Hand-over note: groundworks service company, site visit

The customer levels ground under contract and builds its own field equipment. Before building a full-size machine it wants one table-top trial unit: a six-wheeled rover with a levelling blade at the front, working by itself in an indoor tray of dry soil. Volume is one a year.

What it must do:
- Push 7 N at the blade at 0.1 m/s or more, on a strip at least 180 mm wide.
- Cut at a height that can be set from 4 mm below the wheels' plane to 15 mm above it. The blade must keep its angle.
- Carry 20 g of soil on the raised blade.
- Watch for people ahead, with the blade up or down. When it sees one, it sounds a warning and lifts the edge at least 90 mm within 2 s.
- Measure the distance to what lies ahead.
- Take a 15 mm stone under any one wheel with all six wheels still bearing, and turn on the spot.
- Run 1.2 hours on a charge.
- Stop all motors when a button is pressed with up to 20 N. Letting the button go must not restart anything.

Limits: 400 mm long, 250 mm wide and 280 mm high with the blade in any position, and 1.5 kg, so that one person can lift it in and out of its case.

It must fit what they have: a charger for two-cell 7.4 V lithium packs with an XT30 plug, control code written for an Arduino Nano, and person recognition on a laptop over 2.4 GHz radio.

The maker is a small sheet-metal and prototype workshop. It will make no moulds or press tools for a single machine, and one fitter puts it together with hand tools.

The designer's answer:

Sizes are in mm. The rover faces −y, and z is height above the ground.

**Getting 7 N out of a light rover**

1. *All six wheels drive.* I aim at 1.2 kg. A 7 N push then needs a grip of 7 / (1.2 × 9.81) = 0.6, so no weight may rest on an idle wheel. On 67 tyres each wheel needs 7/6 × 0.0335 = 0.039 N m, or about 0.046 with rolling loss (estimate). A 220:1 TT gearmotor is rated 0.055. The same motor at 120:1 would give about 0.055 × 120/220 = 0.03 and fails. Unloaded speed is 49 rpm, or 0.17 m/s. Under load it is 0.17 × (1 − 0.046/0.145) = 0.12 m/s.

2. *It steers by driving its two sides at different speeds.* Six motors at their rating turn it with 6 × 0.055/0.0335 × 0.097 = 0.96 N m. Scrub takes about 1.2 N a wheel × 0.432 m of summed lever arms = 0.5 N m. Steered corner wheels would need four more motors and room to swing.

**Six wheels on the ground, one steady body**

3. *Rockers and bogies, not a rigid frame.* On a stone, a rigid frame can stand on three wheels. Each would then need 7/3 × 0.0335 = 0.078 N m, over the rating. Here the front and middle wheels share a bogie, pivoted midway between them on a rocker that carries the rear wheel. A 15 stone under the middle wheel tilts the bogie 7.7° and the rocker 2.8° the other way. That is 10.5° of the 18° available.

4. *A bar across the body averages the rockers.* Without it the body would swing on its axle and the blade would dig in. The bar is 6 square aluminium on a 3 mm pin under the deck, with a ball link to each rocker. The stop button loads it most: 20 N pressed 106 behind the rocker axle, against the bar's lever of 40, puts 53 N on the pin. The bar bends at 26.5 × 59 / 31.5 = 50 MPa across its pin hole, against a yield of about 275 for 6061-T6.

5. *The width is stacked from the body out.* The body is 84 wide. Outside it come 3 mm links, 3 mm rockers, 2 mm bogies, the motors and the 32 wide tyres. The total is 226.

**A blade that keeps its angle and its height**

6. *Parallel links.* A single arm would tilt the blade 16° across the depth settings alone. Two links a side, 110 between pivots, move it without tilt. The edge travels from 5 below the wheels' plane to 108 above. Upper and lower links lie in one plane and are 14 wide, which leaves 1.6 between them at full drop.

7. *Stops hold the depth, not motors.* With the links 45° down, the push gives 7 × 0.11 × sin 45° = 0.54 N m, and weight makes it 0.6. Both lift motors stall at 0.26. So a pin in each lower link's tail, 13 from the pivot, rests on a hook inside the body, clamped by one screw. Each pin carries 0.6/2/0.013 = 23 N, or about 70 N if the push lands on one end of the blade. The hooks set the edge anywhere from 5 below to 19 above.

8. *Two lift motors, one a side.* With the links level, blade and soil ask 0.085 × 9.81 × 0.11 = 0.092 N m, and the links add 0.013. That is 0.105 against a rated 0.11. An aluminium hub, dowelled to each upper link, takes the motor's flats without play. A sensor on the right shaft reads the angle.

9. *The blade must be light.* A 1 mm steel panel would weigh about 78 g and overload the lift. Blue acrylic, 2.5 thick, weighs 30 g. Hard stainless strips, 0.6 thick, take the wear, and a folded aluminium trim stiffens the top. With 7 N on a corner, the panel bears 7 × 63 / (36.4 × 2.5²/6) = 12 MPa beside a lug. The notch there may raise that to about 35 (estimate), against roughly 65 at break. A stone struck by the corner at full speed may bring it to 57 (estimate), to be tested. The notch therefore has round reliefs.

**Seeing over the raised blade**

10. *A tower carries the camera and the lift driver.* The raised blade's top reaches z 158, so the lens sits at 178. The ESP32-CAM sends its pictures to the laptop by 2.4 GHz radio. The boards cannot go inside the body, because the battery fills its front and the differential bar crosses behind. The main board, which also takes the Arduino Nano and the warning buzzer (neither is drawn), stands 10 above the deck, narrowed to 42 at the front to pass between the lift motors. The lift driver sits on top, where its heat sink is in open air.

11. *One ultrasonic module looks through the nose plate at z 68, a second over the blade at z 229.* The raised edge stands about 21° above the nose module's axis, outside its 15° cone, but the lowered blade stands in that cone. So the second module sits on a folded bracket at the front of the tower's top. At full lift the blade's top lies 70 below its axis and 143 ahead, which is 26° down and outside its cone. The Nano fires the two in turn, so that neither takes the other's echo for its own.

**Stopping and supply**

12. *The stop button sits right above the rear axle,* so a press cannot tip the rover. It breaks the coil circuit of a relay that feeds every motor. The relay holds itself, so releasing the button restarts nothing.

13. *A 7.4 V, 2.5 Ah pack* holds 18.5 Wh: 1.5 h at an estimated 12 W. It has a 10 A fuse and lies on the floor plate. Charging is through the XT30 plug in the tower.

14. *Leads.* Wheel leads arch out between the posts and hang slack to the moving motors. The lift's signal plug is of its own series and fits no socket with 5 V on it. The second sonar's plug is five-way with one way blank, since a four-way one would also fit the camera's socket close by. Most other like plugs are kept apart by lead length, so leads must be cut as specified. The six wheel plugs are alike and close together, so the drive is tested with the wheels raised.

**Making one, without tooling**

- Body, floor, bogies, depth hooks, button shelf, sonar bracket: laser-cut 5052; body, shelf and sonar bracket are also folded. Rockers: laser-cut 6061. All are tumbled, since hands lift the rover by its edges, then anodised.
- Links, blade panel, lugs, rear motor spacers, top plate: laser-cut acrylic. Pivot holes are drilled, and those in the links reamed, so they run true on brass bushes.
- Hubs, bushes, pins, axle: turned from bar.
- Differential bar and lift brackets: sawn and drilled.
- Rims, clevis, sonar holders, camera case: printed in nylon powder, because their pockets and spokes suit neither sheet nor turning, and moulds are ruled out.
- Edge strips: laser-cut, tumbled, then ground to a bevel. Top trim: laser-cut, folded, brushed by hand as it is too limp to tumble, then painted.
- Main board: etched, four layers.
- Bought: gearmotors, tyres, battery, lift driver, camera, sonar, ball links, posts, switches and fasteners.

**Order of assembly**

1. Fit the differential, board spacers, switches, depth hooks and sonar to the shell.
2. Push in the rocker axle and clip it. Fit the floor spacers and first posts.
3. Fit the lift motors on their brackets, then the floor with its battery.
4. Fit the right links, slide the blade's pivots into them, then fit the left links.
5. Build each suspension side on the bench, slide it on the axle, join its ball link and press on the wheels.
6. Fit the main board, the remaining posts, and the top plate with driver and camera. Its two front screws also hold the bracket with the second sonar.
7. Plug in and tie the leads. Set the hooks with the edge on two equal blocks or, for a cut below the wheels' plane, with the wheels on equal blocks.

For service, six screws free the floor, and loops in the leads let it down before the battery is unplugged.

**Check against the brief**

The model does not yet include the blade's lip, the stronger, slower lift motors, the tyres' deeper lugs, the tilted distance sensors or the gearmotors' dust covers called for below.

- Push 7 N: met by the motors (0.046 of 0.055 N m). A grip of 0.6 on soil is in doubt: handbooks give tyres about 0.45 on loose earth, which makes 0.45 × 1.2 × 9.81 = 5.3 N. The tyres need deeper lugs before release, and the grip is to be tested.
- 0.1 m/s: 0.12 by calculation without wheel slip. A slip of about 15 % would use that up, so it is to be tested; more slip calls for faster wheel motors with no less torque.
- Strip 180 wide: met, 210. The blade is 8 narrower than the tyres on each side, so their outer edges run on uncut soil. Gaps in the cutting edge at the two lugs, 6 wide, leave ridges up to 2 high; whether these may stay is to be asked of the customer.
- Cutting height: met, −5 to +19, at constant angle. An off-centre push, which can rack the blade and puts about 70 N on one acrylic link's tail, is to be tested.
- 20 g on the blade: the motors lift it by calculation, with only 5 % of their rating in hand before pivot friction. Holding it is missed for loose soil: the face stands 12° from vertical and has no lip, so only soil that clings is carried. Before release the blade must get a lip along its foot that holds 20 g of loose soil; its depth, and what it does to the cut, are to be tested in dry soil. The lift's rating leaves only 0.005 / (9.81 × 0.11) = 0.005 kg for it, which pivot friction may use up, so the lip also calls for stronger, slower lift motors, to be chosen once its mass is known.
- Lift 90 in 2 s: height met, as the edge ends at 108, which is 93 above the highest cut asked for. Time is about 0.4 s by calculation, to be tested. The blade cannot rise against a full push, so the rover must back off as it lifts.
- Watching ahead and warning: view met, as the lens sits 20 above the raised blade. The buzzer is not in the model yet, so its place on the main board must be settled. Recognition is to be tested.
- Distance ahead: view met, except for low things close ahead. The lowered blade stands in the nose module's cone, but the second module looks over it: the blade stays at least 26° below its axis, against a cone of 15°. Its echoes are to be tested with the blade up and down. Things on the ground nearer than 229 / tan 15° = 855 lie under that cone, and just ahead of the lowered blade, 132 from the module, so does anything up to 229 − 132 × tan 15° = 194 high. The nose module ranges them with the blade raised, except on the ground nearer than 68 / tan 15° = 254, under its own cone; with the blade down they are missed. This stays open: tower and nose each need a narrow-beam distance sensor tilted down at the ground ahead.
- 15 mm stone: wheel travel met, 10.5° of 18°. Climbing is to be tested, as is the blade's clearance to a rising front tyre, about 3 at full drop (estimate).
- Turning on the spot: met by calculation with the blade raised, 0.96 against 0.5 N m.
- 1.2 h: 1.5 by estimate, to be tested.
- Stop button: met, as one relay cuts all eight motors and 20 N puts only 50 MPa on the bar. There is no brake, so with power cut only gear friction holds a raised blade; to be tested. If it sinks, the lift must get a brake.
- Size: met, 331 × 226 × 247 of 400 × 250 × 280 at worst, with leads and the links level.
- 1.5 kg: about 1.2 by estimate, to be weighed.
- Charger and radio: met, with a two-cell 7.4 V pack, an XT30 plug and a 2.4 GHz camera. The Nano is not drawn, so its fit on the main board is to be checked.
- Dry soil: open. The gearmotors are unsealed, so dust will limit their life; they must get dust covers, sealed at the shafts.
- One fitter with hand tools: not yet shown for the six self-clinching nuts. They are to be squeezed into shell and hooks with a screw clamp, to be tried on scrap first.

design.py (build123d, millimetres) builds the pieces and their assembly, and ends with product, the parts list, where each made piece names the folder of its shop programs. Its other words: bodies: what moves as one, the first standing still; joins: how the copies of a body hold; joints: a tree, each at 0 in the pose drawn; holds_by: the pair that keeps a setting, or hand, or load; lifted: off the floor for this move; stops: copies that meet at the end of a range; loops: pins that close a linkage; rolls: how it runs on the floor; cables: drawn only; order: each copy with the way it comes from, and how far; show: about six seconds of the product at work; along: threaded on before the wire is fixed; in_place: wound, tied or threaded where it sits; yearly: how many are made in a year; spec: the ratings, loads, sizes and flows of such a product; drives: what moves each axis; tools: tool points with their payload. Part 1 of 3:

FILE: design.py
"""Six-wheeled rocker-bogie rover with a levelling blade on two parallel linkages. It faces -y; +x is its left side."""
from math import cos, degrees, radians, sin, tan

from build123d import *


def toward(point, length, angle):
    """The point that lies length away from point, at angle."""
    return point[0] + length * cos(radians(angle)), point[1] + length * sin(radians(angle))


def along(point, angle, ahead, aside):
    """The point that lies ahead along angle, and aside to the left of it."""
    return toward(toward(point, ahead, angle), aside, angle + 90)


def pin_row(count, pitch):
    return [(k - (count - 1) / 2) * pitch for k in range(count)]


SIDES = RIGHT, LEFT = -1, 1
BASE = (Align.CENTER, Align.CENTER, Align.MIN)
HANG = (Align.CENTER, Align.CENTER, Align.MAX)
M3_CLEAR, M3_CLOSE, M4_CLOSE = 3.4, 3.2, 4.2
INSERT_D, INSERT_L = 4, 4  # brass heat-set insert M3x4
CLINCH_HOLE, CLINCH_D = 4.2, 6.3  # self-clinching nut M3: its shank and its body
PILOT = 1.7  # for 2.2 tapping screws
WASHER_T = 0.8  # DIN 9021, M2.5 and M3
LEAD_IN = 0.3
END_PLAY, CLIP_PLAY = 0.25, 0.1  # along a pivot; in a clip's groove

# TT gearmotor; x runs from the shaft toward the can, z along the shaft
TT_HIGH, TT_WIDE, TT_NOSE, TT_BOX_END = 22.4, 18.8, 11.2, 25.7
TT_NECK_END, TT_CAN_END, TT_CAP_END, TT_TAB_END = 37, 48, 52, 54
TT_NECK_FLATS, TT_CAN_D, TT_CAN_FLATS = 17, 20, 15
TT_HOLE_X, TT_HOLE_PITCH = 20.6, 17.6
TT_SHAFT_D, TT_FLATS, TT_SHAFT_OUT, TT_JOURNAL_D, TT_SHOULDER = 5.4, 3.7, 9.1, 7, 0.8
TT_TAB_Y, TT_TAB_Z, TT_HOOK_X = 5, 4, 31.5
TT_HOLES = [(TT_HOLE_X, k * TT_HOLE_PITCH / 2) for k in (-1, 1)]
WHEEL_DRIVE = {"rated": 0.055, "peak": 0.145, "speed": 295}  # 220:1 at 6 V: N m, N m, degrees a second
LIFT_DRIVE = {"rated": 0.055, "peak": 0.13, "speed": 265}  # the same gearmotor at the 5.4 V that the L298N leaves it
VOLTS, TT_OHMS, WHEEL_DUTY = 7.4, 6, 0.8  # the pack; a stalled winding; pulsed down to 6 V

# Wheels
TYRE_D, TYRE_W, TRACK = 67, 32, 194
TREAD_DEPTH, TREAD_PITCHES, CARCASS_SECTION = 1.5, 24, 16
BEAD_D, BEAD_IN, BEAD_OUT, TYRE_WALL, RIM_WALL = 36, 8.5, 11.8, 2.5, 1.6
RIM_W, RIM_LIP_D = 26.4, 38.6
SPOKES, SPOKE_W, WHEEL_HUB_D = 12, 1.8, 11
WHEEL_WEB = 3  # between the shaft's end and the screw's head
RIM_SOCKET = (TT_SHAFT_D - 0.04, TT_FLATS - 0.08)  # pressed on the TT gearmotor's shaft
AXLE_Z = TYRE_D / 2
FRONT_Y, MIDDLE_Y, REAR_Y = -104, 8, 104

# Body
SHEET, BEND_R, SEAM, RELIEF = 1.5, 1.5, 0.5, 1.5
BODY_HALF, DECK_Z, SKIRT_Z = 42, 101, 72
NOSE_Y, BROW = -70, 14
TAIL_Y = 88
CHIN_Z, CHIN_CUT = 56, 9
INNER_HALF, CEILING_Z = BODY_HALF - SHEET, DECK_Z - SHEET
FLOOR_SPACER = 25
FLOOR_Z = CEILING_Z - FLOOR_SPACER - SHEET
GROMMET_Y, GROMMET_HOLE, GROMMET_BORE = 73, 17, 14  # the XT30 and XH plugs pass it on their leads
PANEL_Z, SWITCH_X, SWITCH_CUT = 86, -21, (19.2, 12.9)  # KCD1 rocker switch in the rear wall
STOP_X, STOP_Y, STOP_D, STOP_DEEP = 20, 104, 16, 27  # 16 mm stop button, facing up between the rear wheels
SHELF_W, SHELF_END, SHELF_LOW = 34, STOP_Y + 13, PANEL_Z - 8  # the angle that carries it
SHELF_SCREWS = [(STOP_X + dx, PANEL_Z) for dx in pin_row(2, 24)]
PACK, PACK_Y = (68, 37, 19), -27.5  # two 18650 cells
STRAP_X, STRAP_W, STRAP_T = 22, 10, 1
PACK_LEAD_X, PACK_FUSE_Y, PACK_PLUG_Y = -11, 10.5, 43  # fuse and plug lie on the floor behind the pack

# HC-SR04 ultrasonic module
SONAR_Z, SONAR_BOARD, SONAR_CAN_D, SONAR_CAN_L, SONAR_PITCH = 68, (45, 20), 16, 12, 26
SONAR_CRYSTAL_Z, SONAR_SCREW_X = 8, 27
GASKET_T, SONAR_GAP = 1.5, 1  # the foam in front of its board, free and squeezed
HOLDER, HOLDER_EAR = (48.4, 23.4, 10.5), 5
HEADER_PITCH, HEADER_BASE, HEADER_PLUG = 2.54, 2.5, 14  # a straight pin header with its crimped plug
SONAR_PINS_Z, SONAR_NOTCH_W, SONAR_NOTCH_Y = -8.3, 14, -48  # its header, and the way past it in holder and floor
PCB = 1.6

# Rockers, bogies and differential
ROCKER_T, BOGIE_T, THRUST_T, THRUST_D = 3, 2, 1, 22
ROCKER_FACE = 56
ROCKER_X, BOGIE_X = ROCKER_FACE - ROCKER_T, ROCKER_FACE + THRUST_T
WHEEL_MOTOR_X = BOGIE_X + BOGIE_T
SHAFT_END = WHEEL_MOTOR_X + TT_WIDE + TT_SHAFT_OUT - TRACK / 2  # from the wheel's middle plane
ROCKER_PIVOT = (-2, 86)
BOGIE_PIVOT = ((FRONT_Y + MIDDLE_Y) / 2, 58)
LEG_ANGLE, REAR_ANGLE = 40, 120
AXLES = [(FRONT_Y, LEG_ANGLE), (MIDDLE_Y, 180 - LEG_ANGLE), (REAR_Y, REAR_ANGLE)]  # each with the way its motor lies
BEAM_LOW, BEAM_HIGH, BOSS_R = 72, 85, 13
BOGIE_TOP, BOGIE_ARCH, BOGIE_FOOT = 20, 11.5, 12
BOGIE_SWING, BOGIE_STOP_R = 18, 17
BOGIE_STOP = toward(BOGIE_PIVOT, BOGIE_STOP_R, LEG_ANGLE)
STOP_HEAD, STOP_SLOT = 5.5, 6.4  # the head of an M3 cap screw in its slot
BOGIE_BORE, BOGIE_FLANGE = 8, (16, 1.5)
AXLE_D, AXLE_PLAY, AXLE_THREAD = 6, 0.06, 8
BOGIE_BUSH = (BOGIE_BORE - AXLE_PLAY, THRUST_T + BOGIE_T + END_PLAY, BOGIE_FLANGE, 4.1)  # journal, its length, flange, bore
AXLE_CLIP = (5, 11, 0.7)  # DIN 6799: groove, outside, thickness
HUB_D, HUB_SPIGOT, HUB_BOLT_R = 24, 8.5, 8
HUB_L, HUB_PILOT = ROCKER_X - BODY_HALF - END_PLAY, HUB_SPIGOT - 0.2
HUB_BOLTS = [toward((0, 0), HUB_BOLT_R, a) for a in (0, 120, 240)]
AXLE_HALF, AXLE_CLIP_X = ROCKER_FACE + END_PLAY, INNER_HALF - END_PLAY
BAR_Y, BAR_Z, BAR_HALF = 38, 92, ROCKER_FACE
BAR, BAR_SWING, BAR_THREAD = 6, 6, 8
BALL_LINK, BALL_D, BALL_W, BALL_EYE, BALL_LINK_T = 14, 6.5, 6, 9, 3
PIN_D, PIN_PLAY, PIN_HEAD = 3, 0.05, (5, 1.2)
PIN_CLIP = (2.3, 6, 0.6)  # DIN 6799
CLEVIS_W, CLEVIS_GAP, CLEVIS_CHEEK, CLEVIS_EAR, CLEVIS_SCREW_Y = 14, 6.6, 3.5, 4.5, 11.5
CLEVIS_HALF = CLEVIS_GAP / 2 + CLEVIS_CHEEK
CLEVIS_SCREWS = [(0, BAR_Y + k * CLEVIS_SCREW_Y) for k in (-1, 1)]
PIN_GRIP = 2 * CLEVIS_HALF + 0.4
PIN_GROOVE = PIN_CLIP[2] + CLIP_PLAY
PIN_L = PIN_GRIP + PIN_GROOVE + 1.5
TIE_Y, TIE_BORE, TIE_W, TIE_T = 56, 7, 2.5, 1
TIE_HOLE = (TIE_Y, BEAM_HIGH - 4)

# Lift
LINK_L, LINK_W, LINK_T, LINK_SLOPE = 110, 14, 3, 41
LIFT_DROP, LIFT_RISE = 4, 60  # the edge goes from 5 below the wheels to above the nose sonar's beam
UPPER_PIVOT, LOWER_PIVOT = (-47, 113.5), (-57, 81.5)
BLADE_PIVOTS = [toward(p, -LINK_L, LINK_SLOPE) for p in (UPPER_PIVOT, LOWER_PIVOT)]
LINK_BORE, LINK_PLAY, BOND_GAP, FLANGE_D, FLANGE_T = 5, 0.06, 0.1, 9, 1
LINK_X = BODY_HALF + FLANGE_T + END_PLAY
LINK_JOURNAL = (LINK_BORE - LINK_PLAY, LINK_T + 2 * END_PLAY)
LINK_BUSH = ((CLINCH_HOLE - 0.1, 0.5), LINK_JOURNAL, 3.1)  # spigot, journal, bore
LUG_BUSH = ((LINK_BORE - BOND_GAP, 4.5), LINK_JOURNAL, 3)  # tapped M3
STOP_PIN = ((LINK_BORE - BOND_GAP, LINK_T), (STOP_HEAD, 4), 0)
LINK_TAIL, TAIL_W = 13, 11
DEPTH_T, DEPTH_RISE, DEPTH_CLAMP_R, DEPTH_CLAMP_ANGLE = 2, 12, 23, 25  # the depth stops set the edge from 5 below the wheels to 19 above
DEPTH_CLAMP = toward(LOWER_PIVOT, DEPTH_CLAMP_R, DEPTH_CLAMP_ANGLE)
COLLAR_D, COLLAR_T, DOWEL, DOWEL_R = 15, 6, (2, 6), 5.3  # the upper link's hub and the dowel that keys it
DOWEL_BORE, DOWEL_HOLE = DOWEL[0] - 0.02, DOWEL[0] + 0.05  # pressed into the hub, bonded into the link
COLLAR_X, COLLAR_FACE = LINK_X + LINK_T, LINK_X + LINK_T + COLLAR_T
COLLAR_BORE, SET_SCREW_L = (TT_SHAFT_D + 0.06, TT_FLATS + 0.04), 5  # for the TT gearmotor's shaft; a set screw presses flat against flat
LIFT_MOTOR_X = LINK_X - TT_SHOULDER - TT_WIDE
BRACKET = (6, 14, 26)
BRACKET_PITCH, BRACKET_THREAD = 8.4, 6
BRACKET_X, BRACKET_Y = LIFT_MOTOR_X - BRACKET[0] / 2, UPPER_PIVOT[0] + TT_HOLE_X
BRACKET_HOLES = [UPPER_PIVOT[1] - DECK_Z + dz for dz in pin_row(3, TT_HOLE_PITCH / 2)]
BRACKET_SCREWS = [(s * BRACKET_X, BRACKET_Y + dy) for s in SIDES for dy in pin_row(2, BRACKET_PITCH)]

# Blade; y runs up its face from the cutting edge, z out of its face
BLADE_W, BLADE_H, BLADE_LEAN = 210, 51, 12
BLADE_EDGE = (-165.5, 0.5)  # the lugs hold it forward, clear of the front tyres at full drop and full swing of the suspension
BLADE_T = 2.5
TRIM_H, TRIM_T = 10, 0.8
TRIM_BACK = 3  # it covers the panel's upper edge
STRIP_H, STRIP_GAP = 13, 0.5
STRIP_T, STRIP_BEVEL, STRIP_LAND, STRIP_CORNER = 0.6, 25, 0.3, 1  # it scrapes soil and spares fingers
PANEL_LOW, PANEL_HIGH = 2, BLADE_H - 2 * TRIM_T
LUG_T, LUG_R, LUG_TOP_TAB, TAB_PLAY = 5, 6.5, 6, 0.2
TOE_H, TOE_RELIEF_R = 7, BLADE_T / 2  # the notch for a lug's toe ends well below the strips' upper edge, in round reliefs that they cover
LUG_WINDOW = ((15, 23), (15, 37), 15)  # a slot that saves weight: its centres and width
LUG_X = BODY_HALF - LUG_T
LUG_HOLES = [along((0, 0), BLADE_LEAN, y - BLADE_EDGE[0], z - BLADE_EDGE[1]) for y, z in BLADE_PIVOTS]  # back from the face, up from the edge
CENTRE_STRIP, OUTER_STRIP = 2 * (LUG_X - STRIP_GAP), BLADE_W / 2 - BODY_HALF - STRIP_GAP

# Tower
POST_X, POST_YS = 35, (11, 66)
POSTS = [(s * POST_X, y) for s in SIDES for y in POST_YS]
NYLON_AF, BRASS_AF, STUD = 5.5, 4.7, 6
LONG_POST, SHORT_POST, BRASS_POST = 30, 25, 25
BRASS_Z = DECK_Z + 2 * LONG_POST + SHORT_POST
TOP_Z = BRASS_Z + BRASS_POST
TOP_T, TOP_MARGIN = 3, 5
UPPER_SONAR_Y, UPPER_SONAR_Z, SONAR_FOOT = -24, TOP_Z + TOP_T + 15, 14  # the second sonar looks over the blade; its bracket's front, and the width of the bracket's feet
FRONT_SPACERS = [(s * 13, -49.5) for s in SIDES]
CAMERA_Y, CAMERA_Z, CASE, CASE_WALL = 1, 157.5, (30, 18, 43.5), 1.3
HOOD, HOOD_Z, LENS_Z, LENS_SLOT = 2, 26, 20.5, 8
CAMERA_BOARD = (27, 40.5)  # ESP32-CAM
CAMERA_SET_BACK, CAMERA_SILL, CAMERA_BARB = 6.5, 1.5, 0.8
CAMERA_SCREWS = (22, 35)  # above the case's lower end
TONGUE_W, TONGUE_GAP, TONGUE_R, TONGUE_END = 24, 1, 3, CAMERA_Z + 16
TONGUE_Y = CAMERA_Y + CASE[1]
LEAD_SLOT, LEAD_SLOT_Y = (26, 7), 63
AERIAL_SOCKET, CASE_NOTCH = (-4, 8), (20, 15)  # the camera's U.FL socket, and the finger's way to it through the case's back
AERIAL, AERIAL_AT, AERIAL_SLOPE = (68, 13, 4), (40, 180), 17
FUSE_AT, FUSE_L, FUSE_D = (-79, 56, 148), 35, 5
XT30_AT, XT30, XT30_PITCH = (-21, 46, 167), (20, 10, 5.2), 5
CUP_DEPTH = 5  # how far the leads reach into the fuse and the plug

# Main board, in the rover's x and y
BOARD_SPACER = 10
BOARD_Z = DECK_Z + BOARD_SPACER
BOARD_HALF, BOARD_NECK, BOARD_FRONT, BOARD_STEP, BOARD_REAR = 29, 21, -15, 9, 73
BOARD_SIDE = [(BOARD_NECK, BOARD_FRONT, 2), (BOARD_NECK, BOARD_STEP, 1), (BOARD_HALF, BOARD_STEP, 1), (BOARD_HALF, BOARD_REAR, 2)]
BOARD_HOLES = [(s * x, y) for s in SIDES for x, y in ((17, -11), (25, 69))]
RELAY_AT, RELAY = (-18.5, 38), (19, 15.5, 15.3)
RELAY_PINS = [(-8.5, 0, 1.3), (-6.55, -6.05, 1), (5.65, -6.05, 1.3), (5.7, 6, 1.3), (-6.55, 5.95, 1)]  # SRD series: x, y, hole
XH_PITCH, XH_HIGH, VH_PITCH, VH_HIGH = 2.5, 9.8, 3.96, 16.5  # JST XH and VH, plugged
PH_PITCH, PH_HIGH, PH_HOLE = 2, 8, 0.75  # JST PH, plugged: the lift's inputs have a series of their own, so their lead fits no socket with 5 V on it
WHEEL_SOCKETS = [(s * x, 14) for s in SIDES for x in (6.4, 15.2, 24)]  # front, middle, rear
POWER_SOCKET, LIFT_POWER_SOCKET, STOP_SOCKET, POT_SOCKET = (-23, 59), (-2.6, 42), (7, 69.2), (-7, -10)
LIFT_SIGNAL_SOCKET, CAMERA_SOCKET, SONAR_SOCKET = (10, 42), (5.8, -10), (-8, 69.2)
UPPER_SONAR_SOCKET = (11, 2)  # five-way with one way blank, so its lead and the camera's can't be swapped

MAIN_SOCKETS = [*[(2, p) for p in (*WHEEL_SOCKETS, STOP_SOCKET)], *[(3, p) for p in (POT_SOCKET, LIFT_POWER_SOCKET)],
                *[(4, p) for p in (CAMERA_SOCKET, SONAR_SOCKET)], (5, UPPER_SONAR_SOCKET)]

# L298N module that drives the lift, in the rover's x and y
DRIVER_SIZE, DRIVER_PITCH, DRIVER_Y, DRIVER_SPACER = 43, 37, 34.5, 3
DRIVER_Z = TOP_Z + TOP_T + DRIVER_SPACER
DRIVER_HOLES = [(x, DRIVER_Y + dy) for x in pin_row(2, DRIVER_PITCH) for dy in pin_row(2, DRIVER_PITCH)]
SINK, SINK_BASE, SINK_FINS, SINK_FIN, SINK_BACK_Y = (23, 10, 22), 3, 6, 1.2, 24
TERMINAL_PITCH, TERMINAL_DEEP, TERMINAL_HIGH, TERMINAL_MOUTH = 5, 7.5, 10, 3.5
MOTOR_TERMINAL, SUPPLY_TERMINAL, DRIVER_HEADER = (17.5, 42.5), (-7.7, 52), (7.7, 53.5)
DRIVER_CAPACITORS, DRIVER_REGULATOR = [(-6.5, 39), (7, 46)], (5.5, 37.5)


# ---------------------------------------------------------------- sketches that several pieces share
def rounded_outline(corners):
    """A face through corners (x, y, radius)."""
    with BuildSketch() as sketch:
        Polygon(*[c[:2] for c in corners], align=None)
        for x, y, radius in corners:
            if radius:
                fillet(sketch.vertices().sort_by_distance((x, y, 0))[0], radius)
    return sketch.faces()[0] if sketch.faces()[0].normal_at().Z > 0 else -sketch.faces()[0]


def stop_slot(centre, radius, start, end, pin=STOP_HEAD, wide=STOP_SLOT):
    """An arc slot whose ends stop a pin at the angles start and end."""
    short = degrees((wide - pin) / 2 / radius)
    with BuildSketch() as sketch:
        with BuildLine():
            arc = CenterArc(centre, radius, start + short, end - start - 2 * short)
        SlotArc(arc, wide)
    return sketch.sketch


def flatted(diameter, flats):
    """A circle with two flats, which face y."""
    with BuildSketch() as sketch:
        Circle(diameter / 2)
        Rectangle(diameter, flats, mode=Mode.INTERSECT)
    return sketch.sketch


def socket_holes(sockets):
    """The places of the pins of XH sockets (pins, place)."""
    return [(x + dx, y) for pins, (x, y) in sockets for dx in pin_row(pins, XH_PITCH)]


# ---------------------------------------------------------------- body
def make_body_shell():
    outer_r, slant = BEND_R + SHEET, tan(radians(22.5))
    brow_y, brow_z = NOSE_Y + BROW, DECK_Z - BROW
    spine = rounded_outline([
        (NOSE_Y, CHIN_Z, 0), (NOSE_Y + SHEET, CHIN_Z, 0), (NOSE_Y + SHEET, brow_z - SHEET * slant, BEND_R),
        (brow_y + SHEET * slant, CEILING_Z, BEND_R), (TAIL_Y - SHEET, CEILING_Z, BEND_R), (TAIL_Y - SHEET, SKIRT_Z, 0),
        (TAIL_Y, SKIRT_Z, 0), (TAIL_Y, DECK_Z, outer_r), (brow_y, DECK_Z, outer_r), (NOSE_Y, brow_z, outer_r)])
    deck_front, deck_rear, deck_half = brow_y + outer_r * slant, TAIL_Y - outer_r, BODY_HALF - outer_r
    fold_front, fold_rear, fold_z = deck_front + RELIEF, deck_rear - RELIEF, DECK_Z - outer_r
    inset, step_z = SHEET + SEAM, fold_z - RELIEF
    skirt = rounded_outline([
        (NOSE_Y + inset, SKIRT_Z, 1), (TAIL_Y - inset, SKIRT_Z, 1), (TAIL_Y - inset, step_z, 0), (fold_rear, step_z, 0),
        (fold_rear, fold_z, 0), (fold_front, fold_z, 0), (fold_front, step_z, 0),
        (brow_y + inset * slant - (DECK_Z - inset - step_z), step_z, 0), (NOSE_Y + inset, brow_z - inset * slant, BEND_R)])
    lift_stop = stop_slot(LOWER_PIVOT, LINK_TAIL, LINK_SLOPE - LIFT_RISE, LINK_SLOPE + LIFT_DROP)
    depth_slot = stop_slot(LOWER_PIVOT, DEPTH_CLAMP_R, DEPTH_CLAMP_ANGLE - DEPTH_RISE, DEPTH_CLAMP_ANGLE + LIFT_DROP, 3, M3_CLEAR)
    window_z = BAR_Z - BAR / 2 / cos(radians(BAR_SWING)) - BODY_HALF * tan(radians(BAR_SWING))
    with BuildPart() as part:
        # nose plate, brow, deck and rear wall
        extrude(Plane.YZ * spine, BODY_HALF, both=True)
        with BuildSketch(Plane.XY.offset(DECK_Z)):
            with Locations([(s * (deck_half + 2), (deck_front + deck_rear) / 2) for s in SIDES]):
                Rectangle(4, deck_rear - deck_front)
            with Locations([(s * deck_half, y) for s in SIDES for y in (deck_front + RELIEF / 2, deck_rear - RELIEF / 2)]):
                Rectangle(SHEET, RELIEF)
        extrude(amount=-SHEET, mode=Mode.SUBTRACT)
        # skirts with their folds
        with BuildSketch(Plane.XZ.offset(-fold_rear)):
            with Locations((deck_half, fold_z)):
                Circle(outer_r)
                Circle(BEND_R, mode=Mode.SUBTRACT)
                Rectangle(outer_r, outer_r, align=Align.MIN, mode=Mode.INTERSECT)
            mirror(about=Plane.YZ)
        extrude(amount=fold_rear - fold_front)
        with BuildSketch(Plane.YZ.offset(INNER_HALF), Plane.YZ.offset(-BODY_HALF)):
            add(skirt)
            add(lift_stop, mode=Mode.SUBTRACT)
            add(depth_slot, mode=Mode.SUBTRACT)
            with Locations(LOWER_PIVOT):
                Circle(CLINCH_HOLE / 2, mode=Mode.SUBTRACT)
            with Locations(ROCKER_PIVOT):
                Circle((AXLE_D + 0.1) / 2, mode=Mode.SUBTRACT)
        extrude(amount=SHEET)
        # windows for the differential bar; their sills are its stops
        with Locations([(s * BODY_HALF, BAR_Y, window_z) for s in SIDES]):
            Box(2 * outer_r + SHEET, BAR + 2, DECK_Z - window_z, align=BASE, mode=Mode.SUBTRACT)
        # deck
        with BuildSketch(Plane.XY.offset(DECK_Z)):
            with Locations(POSTS + FRONT_SPACERS + BOARD_HOLES + BRACKET_SCREWS + CLEVIS_SCREWS):
                Circle(M3_CLOSE / 2)
            with Locations((0, GROMMET_Y)):
                Circle(GROMMET_HOLE / 2)
        extrude(amount=-SHEET, mode=Mode.SUBTRACT)
        # nose plate
        with BuildSketch(Plane.XZ.offset(-NOSE_Y)):
            with Locations((0, SONAR_Z)):
                with GridLocations(SONAR_PITCH, 0, 2, 1):
                    Circle(SONAR_CAN_D / 2 + 0.3)
                with GridLocations(2 * SONAR_SCREW_X, 0, 2, 1):
                    Circle(M3_CLEAR / 2)
                with Locations((0, SONAR_CRYSTAL_Z)):
                    SlotOverall(11, 4.4)
            with Locations([(s * BODY_HALF, CHIN_Z) for s in SIDES]):
                RegularPolygon(CHIN_CUT, 4)
        extrude(amount=-SHEET, mode=Mode.SUBTRACT)
        # rear wall
        with BuildSketch(Plane.XZ.offset(-TAIL_Y)):
            with Locations((SWITCH_X, PANEL_Z)):
                Rectangle(*SWITCH_CUT)
            with Locations(SHELF_SCREWS):
                Circle(CLINCH_HOLE / 2)
        extrude(amount=SHEET, mode=Mode.SUBTRACT)
    return part.part


def make_floor():
    half, front, rear = INNER_HALF - SEAM, NOSE_Y + SHEET + SEAM, TAIL_Y - SHEET - SEAM
    notch_x, notch_y = SONAR_SCREW_X + HOLDER_EAR, NOSE_Y + SHEET + HOLDER[2] + 0.5
    outline = rounded_outline([(half, rear, 2), (-half, rear, 2), (-half, front, 2), (-notch_x, front, 2), (-notch_x, notch_y, 1),
                               (notch_x, notch_y, 1), (notch_x, front, 2), (half, front, 2)])
    with BuildPart() as part:
        with BuildSketch():
            add(outline)
            with Locations(POSTS + FRONT_SPACERS):
                Circle(M3_CLEAR / 2, mode=Mode.SUBTRACT)
            with Locations((0, notch_y)):  # it passes the sonar's plug
                RectangleRounded(SONAR_NOTCH_W, 2 * (SONAR_NOTCH_Y - notch_y), 2, mode=Mode.SUBTRACT)
            with Locations((0, PACK_Y)):
                with GridLocations(2 * STRAP_X, PACK[1] + STRAP_T, 2, 2):
                    SlotOverall(STRAP_W + 3, 2.5, mode=Mode.SUBTRACT)
        extrude(amount=SHEET)
    return part.part


def make_button_shelf():
    """An angle on the rear wall, level with the deck; drawn in place."""
    angle = rounded_outline([(TAIL_Y, SHELF_LOW, 0), (TAIL_Y + SHEET, SHELF_LOW, 0), (TAIL_Y + SHEET, CEILING_Z, BEND_R), (SHELF_END, CEILING_Z, 0),
                             (SHELF_END, DECK_Z, 0), (TAIL_Y, DECK_Z, BEND_R + SHEET)])
    with BuildPart() as part:
        extrude(Plane.YZ.offset(STOP_X) * angle, SHELF_W / 2, both=True)
        fillet(part.edges().filter_by(Axis.Z).group_by(Axis.Y)[-1], 8)
        fillet(part.edges().filter_by(Axis.Y).group_by(Axis.Z)[0], 2)
        with Locations((STOP_X, STOP_Y, DECK_Z)):
            Hole(STOP_D / 2 + 0.1)
        with Locations([facing_rear(x, TAIL_Y, z) for x, z in SHELF_SCREWS]):
            Hole(M3_CLEAR / 2)
    return part.part


def make_sonar_holder():
    """Holds a module behind the nose plate or the sonar bracket; z points to the rear from the plate's inner face, y down."""
    wide, high, deep = HOLDER
    with BuildPart() as part:
        with BuildSketch():
            RectangleRounded(wide, high, 1.5)
        extrude(amount=deep)
        with BuildSketch():
            SlotCenterToCenter(2 * SONAR_SCREW_X, 9)
        extrude(amount=HOLDER_EAR)
        Box(SONAR_BOARD[0] + 0.6, SONAR_BOARD[1] + 0.6, SONAR_GAP + PCB, align=BASE, mode=Mode.SUBTRACT)
        Box(SONAR_BOARD[0] - 3, SONAR_BOARD[1] - 2, deep - 1.5, align=BASE, mode=Mode.SUBTRACT)
        with Locations((0, high / 2, 0)):  # open behind and below the header, for straight or angled pins and their plug
            Box(SONAR_NOTCH_W, 16, deep, align=BASE, mode=Mode.SUBTRACT)
        with GridLocations(2 * SONAR_SCREW_X, 0, 2, 1):
            Hole(INSERT_D / 2)
    return part.part


def make_sonar_gasket():
    with BuildPart() as part:
        with BuildSketch():
            RectangleRounded(*SONAR_BOARD, 1)
            with GridLocations(SONAR_PITCH, 0, 2, 1):
                Circle(SONAR_CAN_D / 2, mode=Mode.SUBTRACT)
            with Locations((0, SONAR_CRYSTAL_Z + 2)):
                Rectangle(11, 8.4, mode=Mode.SUBTRACT)
        extrude(amount=GASKET_T)
    return part.part


# ---------------------------------------------------------------- suspension
def make_rocker():
    """Drawn in the rover's y and z."""
    rear, (pivot_y, pivot_z), half = (REAR_Y, AXLE_Z), ROCKER_PIVOT, THRUST_D / 2
    nose_low, nose_high = (along(BOGIE_PIVOT, LEG_ANGLE, -half, k * half) for k in (-1, 1))
    rise = lambda start, z: (start[0] + (z - start[1]) / tan(radians(LEG_ANGLE)), z)
    pad_half, pad_end = 14, TT_HOLE_X + 6.4
    outline = rounded_outline([
        (*nose_low, half - 0.5), (*rise(nose_low, BEAM_LOW), 10), (52, BEAM_LOW, 12),
        (*along(rear, REAR_ANGLE, pad_end, pad_half), 15), (*along(rear, REAR_ANGLE, -12, pad_half), 12),
        (*along(rear, REAR_ANGLE, -12, -pad_half), 12), (*along(rear, REAR_ANGLE, pad_end, -pad_half), 8),
        (64, BEAM_HIGH, 15), (26, BEAM_HIGH, 12), (pivot_y + 10, pivot_z + BOSS_R, 10),
        (*rise(nose_high, pivot_z + BOSS_R), 10), (*nose_high, half - 0.5)])
    with BuildPart() as part:
        with BuildSketch():
            add(outline)
            with Locations(ROCKER_PIVOT):
                Circle(HUB_SPIGOT / 2, mode=Mode.SUBTRACT)
                with Locations(HUB_BOLTS):
                    Circle(M3_CLEAR / 2, mode=Mode.SUBTRACT)
            with Locations(BOGIE_PIVOT):
                Circle(M4_CLOSE / 2, mode=Mode.SUBTRACT)
            with Locations(BOGIE_STOP, (BAR_Y, BAR_Z - BALL_LINK)):
                Circle(M3_CLOSE / 2, mode=Mode.SUBTRACT)
            with Locations([along(rear, REAR_ANGLE, *hole) for hole in TT_HOLES] + [TIE_HOLE]):
                Circle(M3_CLEAR / 2, mode=Mode.SUBTRACT)
        extrude(amount=ROCKER_T)
    return part.part


def make_bogie():
    """An inverted V about its pivot."""
    axle, lean, slope = (MIDDLE_Y - BOGIE_PIVOT[0], AXLE_Z - BOGIE_PIVOT[1]), 180 - LEG_ANGLE, tan(radians(LEG_ANGLE))
    toe, sole = along(axle, lean, -12, -13), axle[1] - BOGIE_FOOT
    leg = [((-sole - BOGIE_ARCH) / slope, sole, 8), (toe[0] - (toe[1] - sole) * slope, sole, 10), (*toe, 12),
           (toe[0] - (BOGIE_TOP - toe[1]) / slope, BOGIE_TOP, 10)]
    outline = rounded_outline([(0, -BOGIE_ARCH, 6), *leg, *[(-x, y, r) for x, y, r in reversed(leg)]])
    slot = stop_slot((0, 0), BOGIE_STOP_R, LEG_ANGLE - BOGIE_SWING, LEG_ANGLE + BOGIE_SWING)
    holes = [along(axle, lean, *hole) for hole in TT_HOLES]
    with BuildPart() as part:
        with BuildSketch():
            add(outline)
            add(slot, mode=Mode.SUBTRACT)
            Circle(BOGIE_BORE / 2, mode=Mode.SUBTRACT)
            with Locations([(s * x, y) for s in SIDES for x, y in holes]):
                Circle(M3_CLEAR / 2, mode=Mode.SUBTRACT)
        extrude(amount=BOGIE_T)
    return part.part


def make_motor_spacer():
    """Brings a rear motor out to the track of the bogie's motors."""
    with BuildPart() as part:
        with BuildSketch():
            with Locations((TT_HOLE_X / 2 - 2, 0)):
                RectangleRounded(TT_HOLE_X + 16, 27, 5)
            with Locations(TT_HOLES):
                Circle(M3_CLEAR / 2, mode=Mode.SUBTRACT)
        extrude(amount=THRUST_T + BOGIE_T)
    return part.part


def make_thrust_washer():
    with BuildPart() as part:
        with BuildSketch():
            Circle(THRUST_D / 2)
            Circle(BOGIE_BORE / 2 + 0.1, mode=Mode.SUBTRACT)
        extrude(amount=THRUST_T)
    return part.part


def make_bogie_bush():
    """The journal's end is at z = 0."""
    journal_d, journal_l, (flange_d, flange_t), bore = BOGIE_BUSH
    with BuildPart() as part:
        Cylinder(journal_d / 2, journal_l, align=BASE)
        with Locations((0, 0, journal_l)):
            Cylinder(flange_d / 2, flange_t, align=BASE)
        rims = part.edges().filter_by(GeomType.CIRCLE).group_by(Axis.Z)
        chamfer(rims[0] + rims[-1], LEAD_IN)
        Hole(bore / 2)
    return part.part


def make_rocker_hub():
    """The face that the rocker is screwed to is at z = 0."""
    with BuildPart() as part:
        Cylinder(HUB_D / 2, HUB_L, align=HANG)
        Cylinder(HUB_PILOT / 2, ROCKER_T, align=BASE)
        Hole(AXLE_D / 2)
        rims = part.edges().filter_by(GeomType.CIRCLE).group_by(Axis.Z)
        chamfer(rims[0] + rims[-1].sort_by(SortBy.RADIUS)[-1:], LEAD_IN)
        with Locations(HUB_BOLTS):
            Hole(1.5)  # M3, through
    return part.part


def make_rocker_axle():
    groove_d, _, clip_t = AXLE_CLIP
    with BuildPart() as part:
        Cylinder(AXLE_D / 2, BODY_HALF, align=BASE)
        Cylinder((AXLE_D - AXLE_PLAY) / 2, AXLE_HALF, align=BASE)
        chamfer(part.edges().sort_by(Axis.Z)[-1], LEAD_IN)
        with BuildSketch(Plane.XY.offset(AXLE_CLIP_X)):
            Circle(AXLE_D / 2)
            Circle(groove_d / 2, mode=Mode.SUBTRACT)
        extrude(amount=-clip_t - CLIP_PLAY, mode=Mode.SUBTRACT)
        with Locations((0, 0, AXLE_HALF)):
            Cylinder(1.5, AXLE_THREAD, align=HANG, mode=Mode.SUBTRACT)  # M3
            Cylinder(1.25, AXLE_THREAD + 2, align=HANG, mode=Mode.SUBTRACT)
        mirror(about=Plane.XY)
    return part.part


def make_differential_bar():
    with BuildPart() as part:
        Box(2 * BAR_HALF, BAR, BAR)
        with Locations(Plane.XZ):
            Hole(PIN_D / 2)
        with Locations([Plane((s * BAR_HALF, 0, 0), z_dir=(s, 0, 0)) for s in SIDES]):
            Cylinder(1.5, BAR_THREAD, align=HANG, mode=Mode.SUBTRACT)  # M3
            Cylinder(1.25, BAR_THREAD + 2, align=HANG, mode=Mode.SUBTRACT)
    return part.part


def make_clevis():
    """Hangs under the deck; the origin is the middle of the differential bar."""
    top = CEILING_Z - BAR_Z
    cheek = rounded_outline([(-CLEVIS_W / 2, top, 0), (-CLEVIS_W / 2, -5, 5), (CLEVIS_W / 2, -5, 5), (CLEVIS_W / 2, top, 0)])
    with BuildPart() as part:
        extrude(Plane.XZ * cheek, CLEVIS_HALF, both=True)
        with BuildSketch(Plane.XY.offset(top)):
            RectangleRounded(CLEVIS_W, 2 * CLEVIS_SCREW_Y + 9, 4)
        extrude(amount=-CLEVIS_EAR)
        with Locations((0, 0, top - 3)):
            Box(CLEVIS_W, CLEVIS_GAP, 20, align=HANG, mode=Mode.SUBTRACT)
        with Locations(Plane.XZ):
            Hole(PIN_D / 2)
        with GridLocations(0, 2 * CLEVIS_SCREW_Y, 1, 2):
            Hole(INSERT_D / 2)
    return part.part


def make_differential_pin():
    with BuildPart() as part:
        Cylinder(PIN_HEAD[0] / 2, PIN_HEAD[1], align=HANG)
        Cylinder((PIN_D - PIN_PLAY) / 2, PIN_L, align=BASE)
        chamfer(part.edges().sort_by(Axis.Z)[-1], LEAD_IN)
        with BuildSketch(Plane.XY.offset(PIN_GRIP)):
            Circle(PIN_D / 2)
            Circle(PIN_CLIP[0] / 2, mode=Mode.SUBTRACT)
        extrude(amount=PIN_GROOVE, mode=Mode.SUBTRACT)
    return part.part


def make_ball_link():
    """Its upper eye is at the origin, the lower one along x."""
    with BuildPart() as part:
        with BuildSketch():
            with Locations((0, 0), (BALL_LINK, 0)):
                Circle(BALL_EYE / 2)
            Rectangle(BALL_LINK, 4.5, align=(Align.MIN, Align.CENTER))
        extrude(amount=BALL_LINK_T / 2, both=True)
        with Locations((0, 0), (BALL_LINK, 0)):
            Sphere(BALL_D / 2 + 0.05, mode=Mode.SUBTRACT)
    return part.part


def make_link_ball():
    with BuildPart() as part:
        Sphere(BALL_D / 2)
        Box(BALL_D, BALL_D, BALL_W, mode=Mode.INTERSECT)
        Cylinder(2.2, BALL_W)
        Hole(3.05 / 2)
    return part.part


# ---------------------------------------------------------------- wheels
def make_rim():
    """z points outward from the wheel's middle plane."""
    bead_r, inner_r, face = BEAD_D / 2, BEAD_D / 2 - RIM_WALL, RIM_W / 2
    hub_r, hub_foot, hub_face = WHEEL_HUB_D / 2, SHAFT_END - TT_SHAFT_OUT + TT_SHOULDER + 0.4, 8.5
    half_barrel = [(inner_r, face - 2.2, 0), (inner_r + 1, face, 0), (RIM_LIP_D / 2, face, 0.6), (RIM_LIP_D / 2, BEAD_OUT, 0), (bead_r, BEAD_OUT, 0)]
    barrel = rounded_outline(half_barrel + [(r, -z, f) for r, z, f in reversed(half_barrel)])
    spoke = rounded_outline([(hub_r - 1, -2, 0), (inner_r + 0.5, 2, 0), (inner_r + 0.5, face - 3, 0), (hub_r + 5, face - 3.8, 8), (hub_r - 1, hub_face - 2, 0)])
    socket = flatted(*RIM_SOCKET)
    with BuildPart() as one_spoke:
        extrude(Plane.XZ * spoke, SPOKE_W / 2, both=True)
    with BuildPart() as part:
        with Locations((0, 0, hub_foot)):
            Cylinder(hub_r, hub_face - hub_foot, align=BASE)
        chamfer(part.edges().filter_by(GeomType.CIRCLE), 0.8)
        revolve(Plane.XZ * barrel, Axis.Z)
        with PolarLocations(0, SPOKES):
            add(one_spoke.part)
        extrude(Plane.XY.offset(SHAFT_END) * socket, -TT_SHAFT_OUT, mode=Mode.SUBTRACT)
        chamfer(part.faces().sort_by(Axis.Z)[0].inner_wires()[0].edges(), 0.5)
        with Locations((0, 0, hub_face)):
            CounterBoreHole(1.25, 2.75, hub_face - SHAFT_END - WHEEL_WEB)
    return part.part


def make_tyre():
    """A hollow off-road tyre with shoulder lugs and slanted centre blocks."""
    carcass_w, pitch = TYRE_W - 2 * TREAD_DEPTH, 360 / TREAD_PITCHES
    middle = TYRE_D / 2 - TREAD_DEPTH - CARCASS_SECTION / 2

    def section(grow):
        with BuildSketch() as sketch:
            with Locations((middle, 0)):
                SlotOverall(carcass_w + 2 * grow, CARCASS_SECTION + 2 * grow, rotation=90)
        return sketch.sketch

    def tread_band(low_r, z0, z1):
        """The layer that the tread is cut from, outside low_r and between z0 and z1."""
        return Plane.XZ * ((section(TREAD_DEPTH) - section(-0.5)) & Pos(low_r, z0) * Rectangle(20, z1 - z0, align=Align.MIN))

    carcass = section(0) - section(-TYRE_WALL)
    lugs = []
    for k, (low_r, inner) in enumerate(((middle - 1, 6.6), (middle + 2.5, 8.2))):  # long and short lugs take turns
        for side in SIDES:
            band = tread_band(low_r, *sorted((side * inner, side * TYRE_W)))
            with BuildPart() as lug:
                revolve(band.rotate(Axis.Z, pitch * (k + 0.25 * side - 0.35)), Axis.Z, 0.7 * pitch)
            lugs.append(lug.part)
    crown = tread_band(middle, -8, 8).rotate(Axis.Z, -pitch)
    with BuildPart() as blocks:
        with BuildSketch(Plane.YZ.offset(middle)):
            Polygon((-4.6, -5.6), (0.2, -5.6), (2.6, -0.6), (-2.2, -0.6), align=None)
            Polygon((4.6, 5.6), (-0.2, 5.6), (-2.6, 0.6), (2.2, 0.6), align=None)
        extrude(amount=CARCASS_SECTION)
        revolve(crown, Axis.Z, 2 * pitch, mode=Mode.INTERSECT)
    with BuildPart() as part:
        with BuildSketch(Plane.XZ):
            add(carcass)
            for r, half in ((BEAD_D / 2, TYRE_W), (middle - 2, BEAD_IN)):  # the beads' seat, and the opening between them
                Rectangle(2 * r, 2 * half, mode=Mode.SUBTRACT)
            with Locations([(0, side * (BEAD_OUT + 2)) for side in SIDES]):  # room for the rim's lips
                Rectangle(RIM_LIP_D + 0.2, 4, mode=Mode.SUBTRACT)
        revolve(axis=Axis.Z)
        with PolarLocations(0, TREAD_PITCHES // 2):
            add(lugs)
        with PolarLocations(0, TREAD_PITCHES):
            add(blocks.part)
    return part.part


# ---------------------------------------------------------------- lift and blade
def make_lift_bracket():
    """An upright block on the deck; the motor lies against one of its wide faces."""
    with BuildPart() as part:
        Box(*BRACKET, align=BASE)
        with Locations(Plane.YZ):
            with Locations([(0, z) for z in BRACKET_HOLES]):
                Hole(1.5)  # M3: two for the motor, the middle one for the angle sensor
        with GridLocations(0, BRACKET_PITCH, 1, 2):
            Cylinder(1.5, BRACKET_THREAD, align=BASE, mode=Mode.SUBTRACT)  # M3
            Cylinder(1.25, BRACKET_THREAD + 2, align=BASE, mode=Mode.SUBTRACT)
    return part.part


def make_upper_link():
    """The motor's shaft passes freely at the origin; the blade's pivot lies along -x."""
    with BuildPart() as part:
        with BuildSketch():
            SlotCenterPoint((-LINK_L / 2, 0), (0, 0), LINK_W)
            Circle(TT_SHAFT_D / 2 + 0.1, mode=Mode.SUBTRACT)
            with Locations((-DOWEL_R, 0)):
                Circle(DOWEL_HOLE / 2, mode=Mode.SUBTRACT)
            with Locations((-LINK_L, 0)):
                Circle(LINK_BORE / 2, mode=Mode.SUBTRACT)
        extrude(amount=LINK_T)
    return part.part


def make_link_collar():
    """The upper link's hub, dowelled and bonded to it. Both ends are alike, so it serves either side."""
    bore = flatted(*COLLAR_BORE)
    with BuildPart() as part:
        Cylinder(COLLAR_D / 2, COLLAR_T, align=BASE)
        chamfer(part.edges().filter_by(GeomType.CIRCLE), LEAD_IN)
        extrude(bore, COLLAR_T, mode=Mode.SUBTRACT)
        with Locations((-DOWEL_R, 0)):
            Hole(DOWEL_BORE / 2)
        with Locations(facing_rear(0, COLLAR_D / 2, COLLAR_T / 2)):
            Hole(1.5, COLLAR_D / 2)  # M3
    return part.part


def make_lower_link():
    """Its pivot on the body is at the origin; the tail carries the stop pin."""
    with BuildPart() as part:
        with BuildSketch():
            SlotCenterPoint((-LINK_L / 2, 0), (0, 0), LINK_W)
            SlotCenterPoint((LINK_TAIL / 2, 0), (0, 0), TAIL_W)
            with Locations((LINK_TAIL, 0), (0, 0), (-LINK_L, 0)):
                Circle(LINK_BORE / 2, mode=Mode.SUBTRACT)
        extrude(amount=LINK_T)
    return part.part


def flanged_pin(spigot, journal, bore):
    """A flange on z = 0, with a spigot below it and a journal above, each (diameter, length)."""
    with BuildPart() as part:
        Cylinder(FLANGE_D / 2, FLANGE_T, align=BASE)
        Cylinder(spigot[0] / 2, spigot[1], align=HANG)
        Cylinder(journal[0] / 2, FLANGE_T + journal[1], align=BASE)
        rims = part.edges().filter_by(GeomType.CIRCLE).group_by(Axis.Z)
        chamfer(rims[0] + rims[-1], LEAD_IN)
        if bore:
            Hole(bore / 2)
    return part.part


def make_link_bush():
    """The lower link's pivot on the skirt; its spigot finds the clinch nut's hole."""
    return flanged_pin(*LINK_BUSH)


def make_lug_bush():
    """A pivot bonded into the blade's lug. Its screw tightens on the journal's end, so no acrylic is clamped."""
    return flanged_pin(*LUG_BUSH)


def make_lift_stop():
    """Bonded into the lower link's tail; it reaches through the skirt's slot to the depth stop."""
    return flanged_pin(*STOP_PIN)


def make_depth_stop():
    """A hook inside the skirt that catches the lower link's pin. It turns about the pivot's nut, at the origin, and is clamped from outside."""
    outline = rounded_outline([(-5.5, -5.5, 5), (4.5, -5.5, 5), (10, 4, 0), (26, 4, 4), (26, 14.2, 4), (1, 15.8, 5), (-5.5, 8.5, 5)])
    throat = stop_slot((0, 0), LINK_TAIL, LINK_SLOPE - LIFT_RISE - LIFT_DROP, LINK_SLOPE)
    with BuildPart() as part:
        with BuildSketch():
            add(outline)
            add(throat, mode=Mode.SUBTRACT)
            Circle(CLINCH_D / 2 + 0.1, mode=Mode.SUBTRACT)
            with Locations(toward((0, 0), DEPTH_CLAMP_R, DEPTH_CLAMP_ANGLE)):
                Circle(CLINCH_HOLE / 2, mode=Mode.SUBTRACT)
        extrude(amount=DEPTH_T)
    return part.part


def make_blade_panel():
    notch_w, notch_xs = LUG_T + 2 * TAB_PLAY, [s * (LUG_X + LUG_T / 2) for s in SIDES]
    with BuildPart() as part:
        with BuildSketch():
            with Locations((0, (PANEL_LOW + PANEL_HIGH) / 2)):
                RectangleRounded(BLADE_W, PANEL_HIGH - PANEL_LOW, 1)
            for y, deep in ((PANEL_LOW, TOE_H - PANEL_LOW), (PANEL_HIGH, LUG_TOP_TAB)):  # notches for the lugs' tabs
                with Locations([(x, y) for x in notch_xs]):
                    Rectangle(notch_w, 2 * deep, mode=Mode.SUBTRACT)
            with Locations([(x, TOE_H - TOE_RELIEF_R) for x in notch_xs]):  # reliefs in the corners of the toes' notches
                SlotCenterToCenter(notch_w, 2 * TOE_RELIEF_R, mode=Mode.SUBTRACT)
        extrude(amount=-BLADE_T)
    return part.part


def make_blade_lug():
    """x runs back from the blade's face, y up along it."""
    (upper, lower), (low, high, wide) = LUG_HOLES, LUG_WINDOW
    toe_top, tab_low = TOE_H - TAB_PLAY, PANEL_HIGH - LUG_TOP_TAB + TAB_PLAY
    outline = rounded_outline([
        (-STRIP_T, PANEL_LOW, 0), (BLADE_T + 2, PANEL_LOW, 3), (lower[0] + LUG_R, lower[1] - LUG_R + 1.5, LUG_R),
        (upper[0] + LUG_R + 0.6, upper[1] + LUG_R, LUG_R), (upper[0] - LUG_R, upper[1] + LUG_R, 3), (TRIM_BACK + 5, PANEL_HIGH, 3),
        (0, PANEL_HIGH, 0), (0, tab_low, 0), (BLADE_T, tab_low, 0), (BLADE_T, toe_top, 0), (-STRIP_T, toe_top, 0)])
    with BuildPart() as part:
        with BuildSketch():
            add(outline)
            with Locations(upper, lower):
                Circle(LINK_BORE / 2, mode=Mode.SUBTRACT)
            SlotCenterPoint((Vector(low) + Vector(high)) / 2, high, wide, mode=Mode.SUBTRACT)
        extrude(amount=LUG_T)
    return part.part


def make_top_trim():
    low = BLADE_H - TRIM_H
    angle = rounded_outline([(low, 0, 0), (BLADE_H - TRIM_T, 0, TRIM_T), (BLADE_H - TRIM_T, -TRIM_BACK, 0),
                             (BLADE_H, -TRIM_BACK, 0), (BLADE_H, TRIM_T, 2 * TRIM_T), (low, TRIM_T, 0)])
    with BuildPart() as part:
        extrude(Plane.YZ * angle, BLADE_W / 2, both=True)
    return part.part


def strip_blank(length):
    with BuildSketch() as sketch:
        RectangleRounded(length, STRIP_H, STRIP_CORNER, align=(Align.CENTER, Align.MIN))
    return sketch.face()


def edge_strip(length):
    blank = strip_blank(length)
    with BuildPart() as part:
        extrude(blank, STRIP_T)
        with BuildSketch(Plane.YZ):
            Polygon((0, STRIP_LAND), ((STRIP_T - STRIP_LAND) / tan(radians(STRIP_BEVEL)), STRIP_T), (0, STRIP_T), align=None)
        extrude(amount=length / 2, both=True, mode=Mode.SUBTRACT)
    return part.part


def make_centre_strip():
    return edge_strip(CENTRE_STRIP)


def make_outer_strip():
    return edge_strip(OUTER_STRIP)

# ---------------------------------------------------------------- tower
def make_top_plate():
    """Carries the lift driver; the camera hangs on its bent tongue."""
    front, rear = POST_YS[0] - TOP_MARGIN, POST_YS[1] + TOP_MARGIN
    root, low = TONGUE_Y + TOP_T + TONGUE_R + TOP_T, TONGUE_END - TOP_Z
    tongue = rounded_outline([(root, 0, 0), (root, TOP_T, 0), (TONGUE_Y, TOP_T, TONGUE_R + TOP_T), (TONGUE_Y, low, 0),
                              (TONGUE_Y + TOP_T, low, 0), (TONGUE_Y + TOP_T, 0, TONGUE_R)])
    with BuildPart() as part:
        with BuildSketch():
            with Locations((0, (front + rear) / 2)):
                RectangleRounded(2 * (POST_X + TOP_MARGIN), rear - front, TOP_MARGIN)
            with Locations((0, front)):
                Rectangle(TONGUE_W + 2 * TONGUE_GAP, 2 * (root - front), mode=Mode.SUBTRACT)
            with Locations(POSTS + DRIVER_HOLES):
                Circle(M3_CLEAR / 2, mode=Mode.SUBTRACT)
            with Locations((0, LEAD_SLOT_Y)):
                SlotOverall(*LEAD_SLOT, mode=Mode.SUBTRACT)
        extrude(amount=TOP_T)
        extrude(Plane.YZ * tongue, TONGUE_W / 2, both=True)
        with Locations([Plane((0, TONGUE_Y, CAMERA_Z + z - TOP_Z), z_dir=(0, 1, 0)) for z in CAMERA_SCREWS]):
            Hole(1.25)
    return part.part


def make_sonar_bracket():
    """An angle on the tower's top that holds the second sonar in front of the lift driver; drawn in place."""
    front, rear, half = UPPER_SONAR_Y, POST_YS[0] + TOP_MARGIN, POST_X + TOP_MARGIN
    low, high = TOP_Z + TOP_T, UPPER_SONAR_Z + 13
    angle = rounded_outline([(front, low, BEND_R + SHEET), (rear, low, 0), (rear, low + SHEET, 0), (front + SHEET, low + SHEET, BEND_R),
                             (front + SHEET, high, 0), (front, high, 0)])
    with BuildPart() as part:
        extrude(Plane.YZ * angle, half, both=True)
        with BuildSketch(Plane.XY.offset(low)):  # two feet on the front posts, open between them for the lead
            with Locations([(s * POST_X, POST_YS[0]) for s in SIDES]):
                Circle(M3_CLEAR / 2)
            with Locations((0, rear)):
                RectangleRounded(2 * (half - SONAR_FOOT), 2 * (rear - front - 9), 3)
        extrude(amount=SHEET, mode=Mode.SUBTRACT)
        with BuildSketch(Plane.XZ.offset(-front)):
            with Locations((0, UPPER_SONAR_Z)):
                with GridLocations(SONAR_PITCH, 0, 2, 1):
                    Circle(SONAR_CAN_D / 2 + 0.3)
                with GridLocations(2 * SONAR_SCREW_X, 0, 2, 1):
                    Circle(M3_CLEAR / 2)
                with Locations((0, SONAR_CRYSTAL_Z)):
                    SlotOverall(11, 4.4)
        extrude(amount=-SHEET, mode=Mode.SUBTRACT)
        fillet(part.edges().filter_by(Axis.Z).group_by(Axis.Y)[-1], TOP_MARGIN)
        fillet(part.edges().filter_by(Axis.Y).group_by(Axis.Z)[-1], 5)
    return part.part


def make_camera_case():
    """A sleeve that the camera board slides into from below, past two barbs; the origin is at its front lower edge."""
    wide, deep, high = CASE
    side = rounded_outline([(0, 0, 0), (deep, 0, 0), (deep, high, 2), (-HOOD, high, 5), (-HOOD, HOOD_Z + 1, 1.5), (0, HOOD_Z, 0)])
    groove_half, groove_w = CAMERA_BOARD[0] / 2 + 0.2, PCB + 0.4
    groove_y = CAMERA_SET_BACK + PCB / 2
    with BuildPart() as part:
        extrude(Plane.YZ * side, wide / 2, both=True)
        fillet(part.faces().filter_by(Axis.X).edges().filter_by(lambda e: e.center().Z > HOOD_Z + 2), 1)
        with Locations((0, deep / 2, 0)):
            Box(CAMERA_BOARD[0] - 1.2, deep - 2 * CASE_WALL, high - CASE_WALL, align=BASE, mode=Mode.SUBTRACT)
        with Locations((0, groove_y, 0)):
            Box(2 * groove_half, groove_w, high - CASE_WALL, align=BASE, mode=Mode.SUBTRACT)
        with BuildSketch(Plane.XZ.offset(-groove_y)):
            Polygon((groove_half, 0), (groove_half, CAMERA_SILL), (groove_half - CAMERA_BARB, CAMERA_SILL), (groove_half - CAMERA_BARB, CAMERA_SILL - 0.3), align=None)
            mirror(about=Plane.YZ)
        extrude(amount=groove_w / 2, both=True)
        with BuildSketch(Plane.XZ):
            SlotCenterPoint((0, 0), (0, LENS_Z), LENS_SLOT)
        extrude(amount=-CASE_WALL, mode=Mode.SUBTRACT)
        with Locations([Plane((0, deep, z), z_dir=(0, 1, 0)) for z in CAMERA_SCREWS]):
            Cylinder(2.75, 6, align=HANG)
            Hole(PILOT / 2, 6)
        with BuildSketch(Plane.XZ.offset(-deep)):  # the aerial is plugged in here, and the sides can be spread to free the board
            RectangleRounded(CASE_NOTCH[0], 2 * CASE_NOTCH[1], 4)
        extrude(amount=CASE_WALL, mode=Mode.SUBTRACT)
    return part.part


def make_main_board():
    outline = rounded_outline(BOARD_SIDE + [(-x, y, r) for x, y, r in reversed(BOARD_SIDE)])
    with BuildPart() as part:
        with BuildSketch():
            add(outline)
            with Locations(BOARD_HOLES):
                Circle(M3_CLOSE / 2, mode=Mode.SUBTRACT)
            with Locations(socket_holes(MAIN_SOCKETS)):
                Circle(0.5, mode=Mode.SUBTRACT)
            with Locations([(POWER_SOCKET[0] + dx, POWER_SOCKET[1]) for dx in pin_row(2, VH_PITCH)]):
                Circle(0.85, mode=Mode.SUBTRACT)
            with Locations([(LIFT_SIGNAL_SOCKET[0] + dx, LIFT_SIGNAL_SOCKET[1]) for dx in pin_row(4, PH_PITCH)]):
                Circle(PH_HOLE / 2, mode=Mode.SUBTRACT)
            for x, y, d in RELAY_PINS:
                with Locations((RELAY_AT[0] + x, RELAY_AT[1] + y)):
                    Circle(d / 2, mode=Mode.SUBTRACT)
        extrude(amount=PCB)
    return part.part


# ---------------------------------------------------------------- bought units
def round_with_flats(diameter, flats, x):
    """A section across a TT gearmotor at x."""
    return Plane.YZ.offset(x) * Pos(0, TT_WIDE / 2) * flatted(diameter, flats)


def make_gearbox(both_ends):
    neck = round_with_flats(TT_HIGH - 0.2, TT_NECK_FLATS, TT_BOX_END)
    outline = rounded_outline([(-TT_NOSE, -TT_HIGH / 2, 4), (TT_BOX_END, -TT_HIGH / 2, 0), (TT_BOX_END, TT_HIGH / 2, 0), (-TT_NOSE, TT_HIGH / 2, 4)])
    seam = Plane.XY.offset(TT_WIDE / 2) * (outline - offset(outline, -0.25))
    with BuildPart() as part:
        extrude(outline, TT_WIDE)
        fillet(part.faces().filter_by(Axis.Z).edges().filter_by(lambda e: e.center().X < TT_BOX_END - 1), 0.5)
        extrude(seam, 0.15, both=True, mode=Mode.SUBTRACT)
        extrude(neck, TT_NECK_END - TT_BOX_END)
        with Locations((-TT_NOSE - 2, 0, TT_WIDE / 2)):  # front tab
            Box(6, 5, 3)
        with Locations((-13.8, 0)):
            Hole(1.2)
        with Locations((11, 0, TT_WIDE)):  # locating pip
            Cylinder(2, 2, align=BASE)
        with Locations(TT_HOLES):
            Hole(1.55)
        with Locations([(TT_HOLE_X - 5.5, y, TT_WIDE) for _, y in TT_HOLES]):  # the case's own screws
            Hole(1.75, 2)
            with Locations((0, 0, -2)):
                Cylinder(1.5, 1.4, align=BASE)
            Box(2, 0.5, 2.6, mode=Mode.SUBTRACT)
            Box(0.5, 2, 2.6, mode=Mode.SUBTRACT)
        with Locations((TT_HOOK_X, 0, TT_WIDE / 2)):  # hooks for the strap
            Box(2, 3, TT_WIDE - 0.2)
        with Locations((0, 0, TT_WIDE)):
            Hole(TT_JOURNAL_D / 2 + 0.05, TT_WIDE if both_ends else TT_WIDE - 1.5)
            with Locations((0, 0, -TT_WIDE / 2)):  # room for the output gear
                Cylinder(8.5, 4.2, mode=Mode.SUBTRACT)
    return part.part


def make_motor_can():
    can = round_with_flats(TT_CAN_D, TT_CAN_FLATS, TT_NECK_END)
    with BuildPart() as part:
        extrude(can, TT_CAN_END - TT_NECK_END)
    return part.part
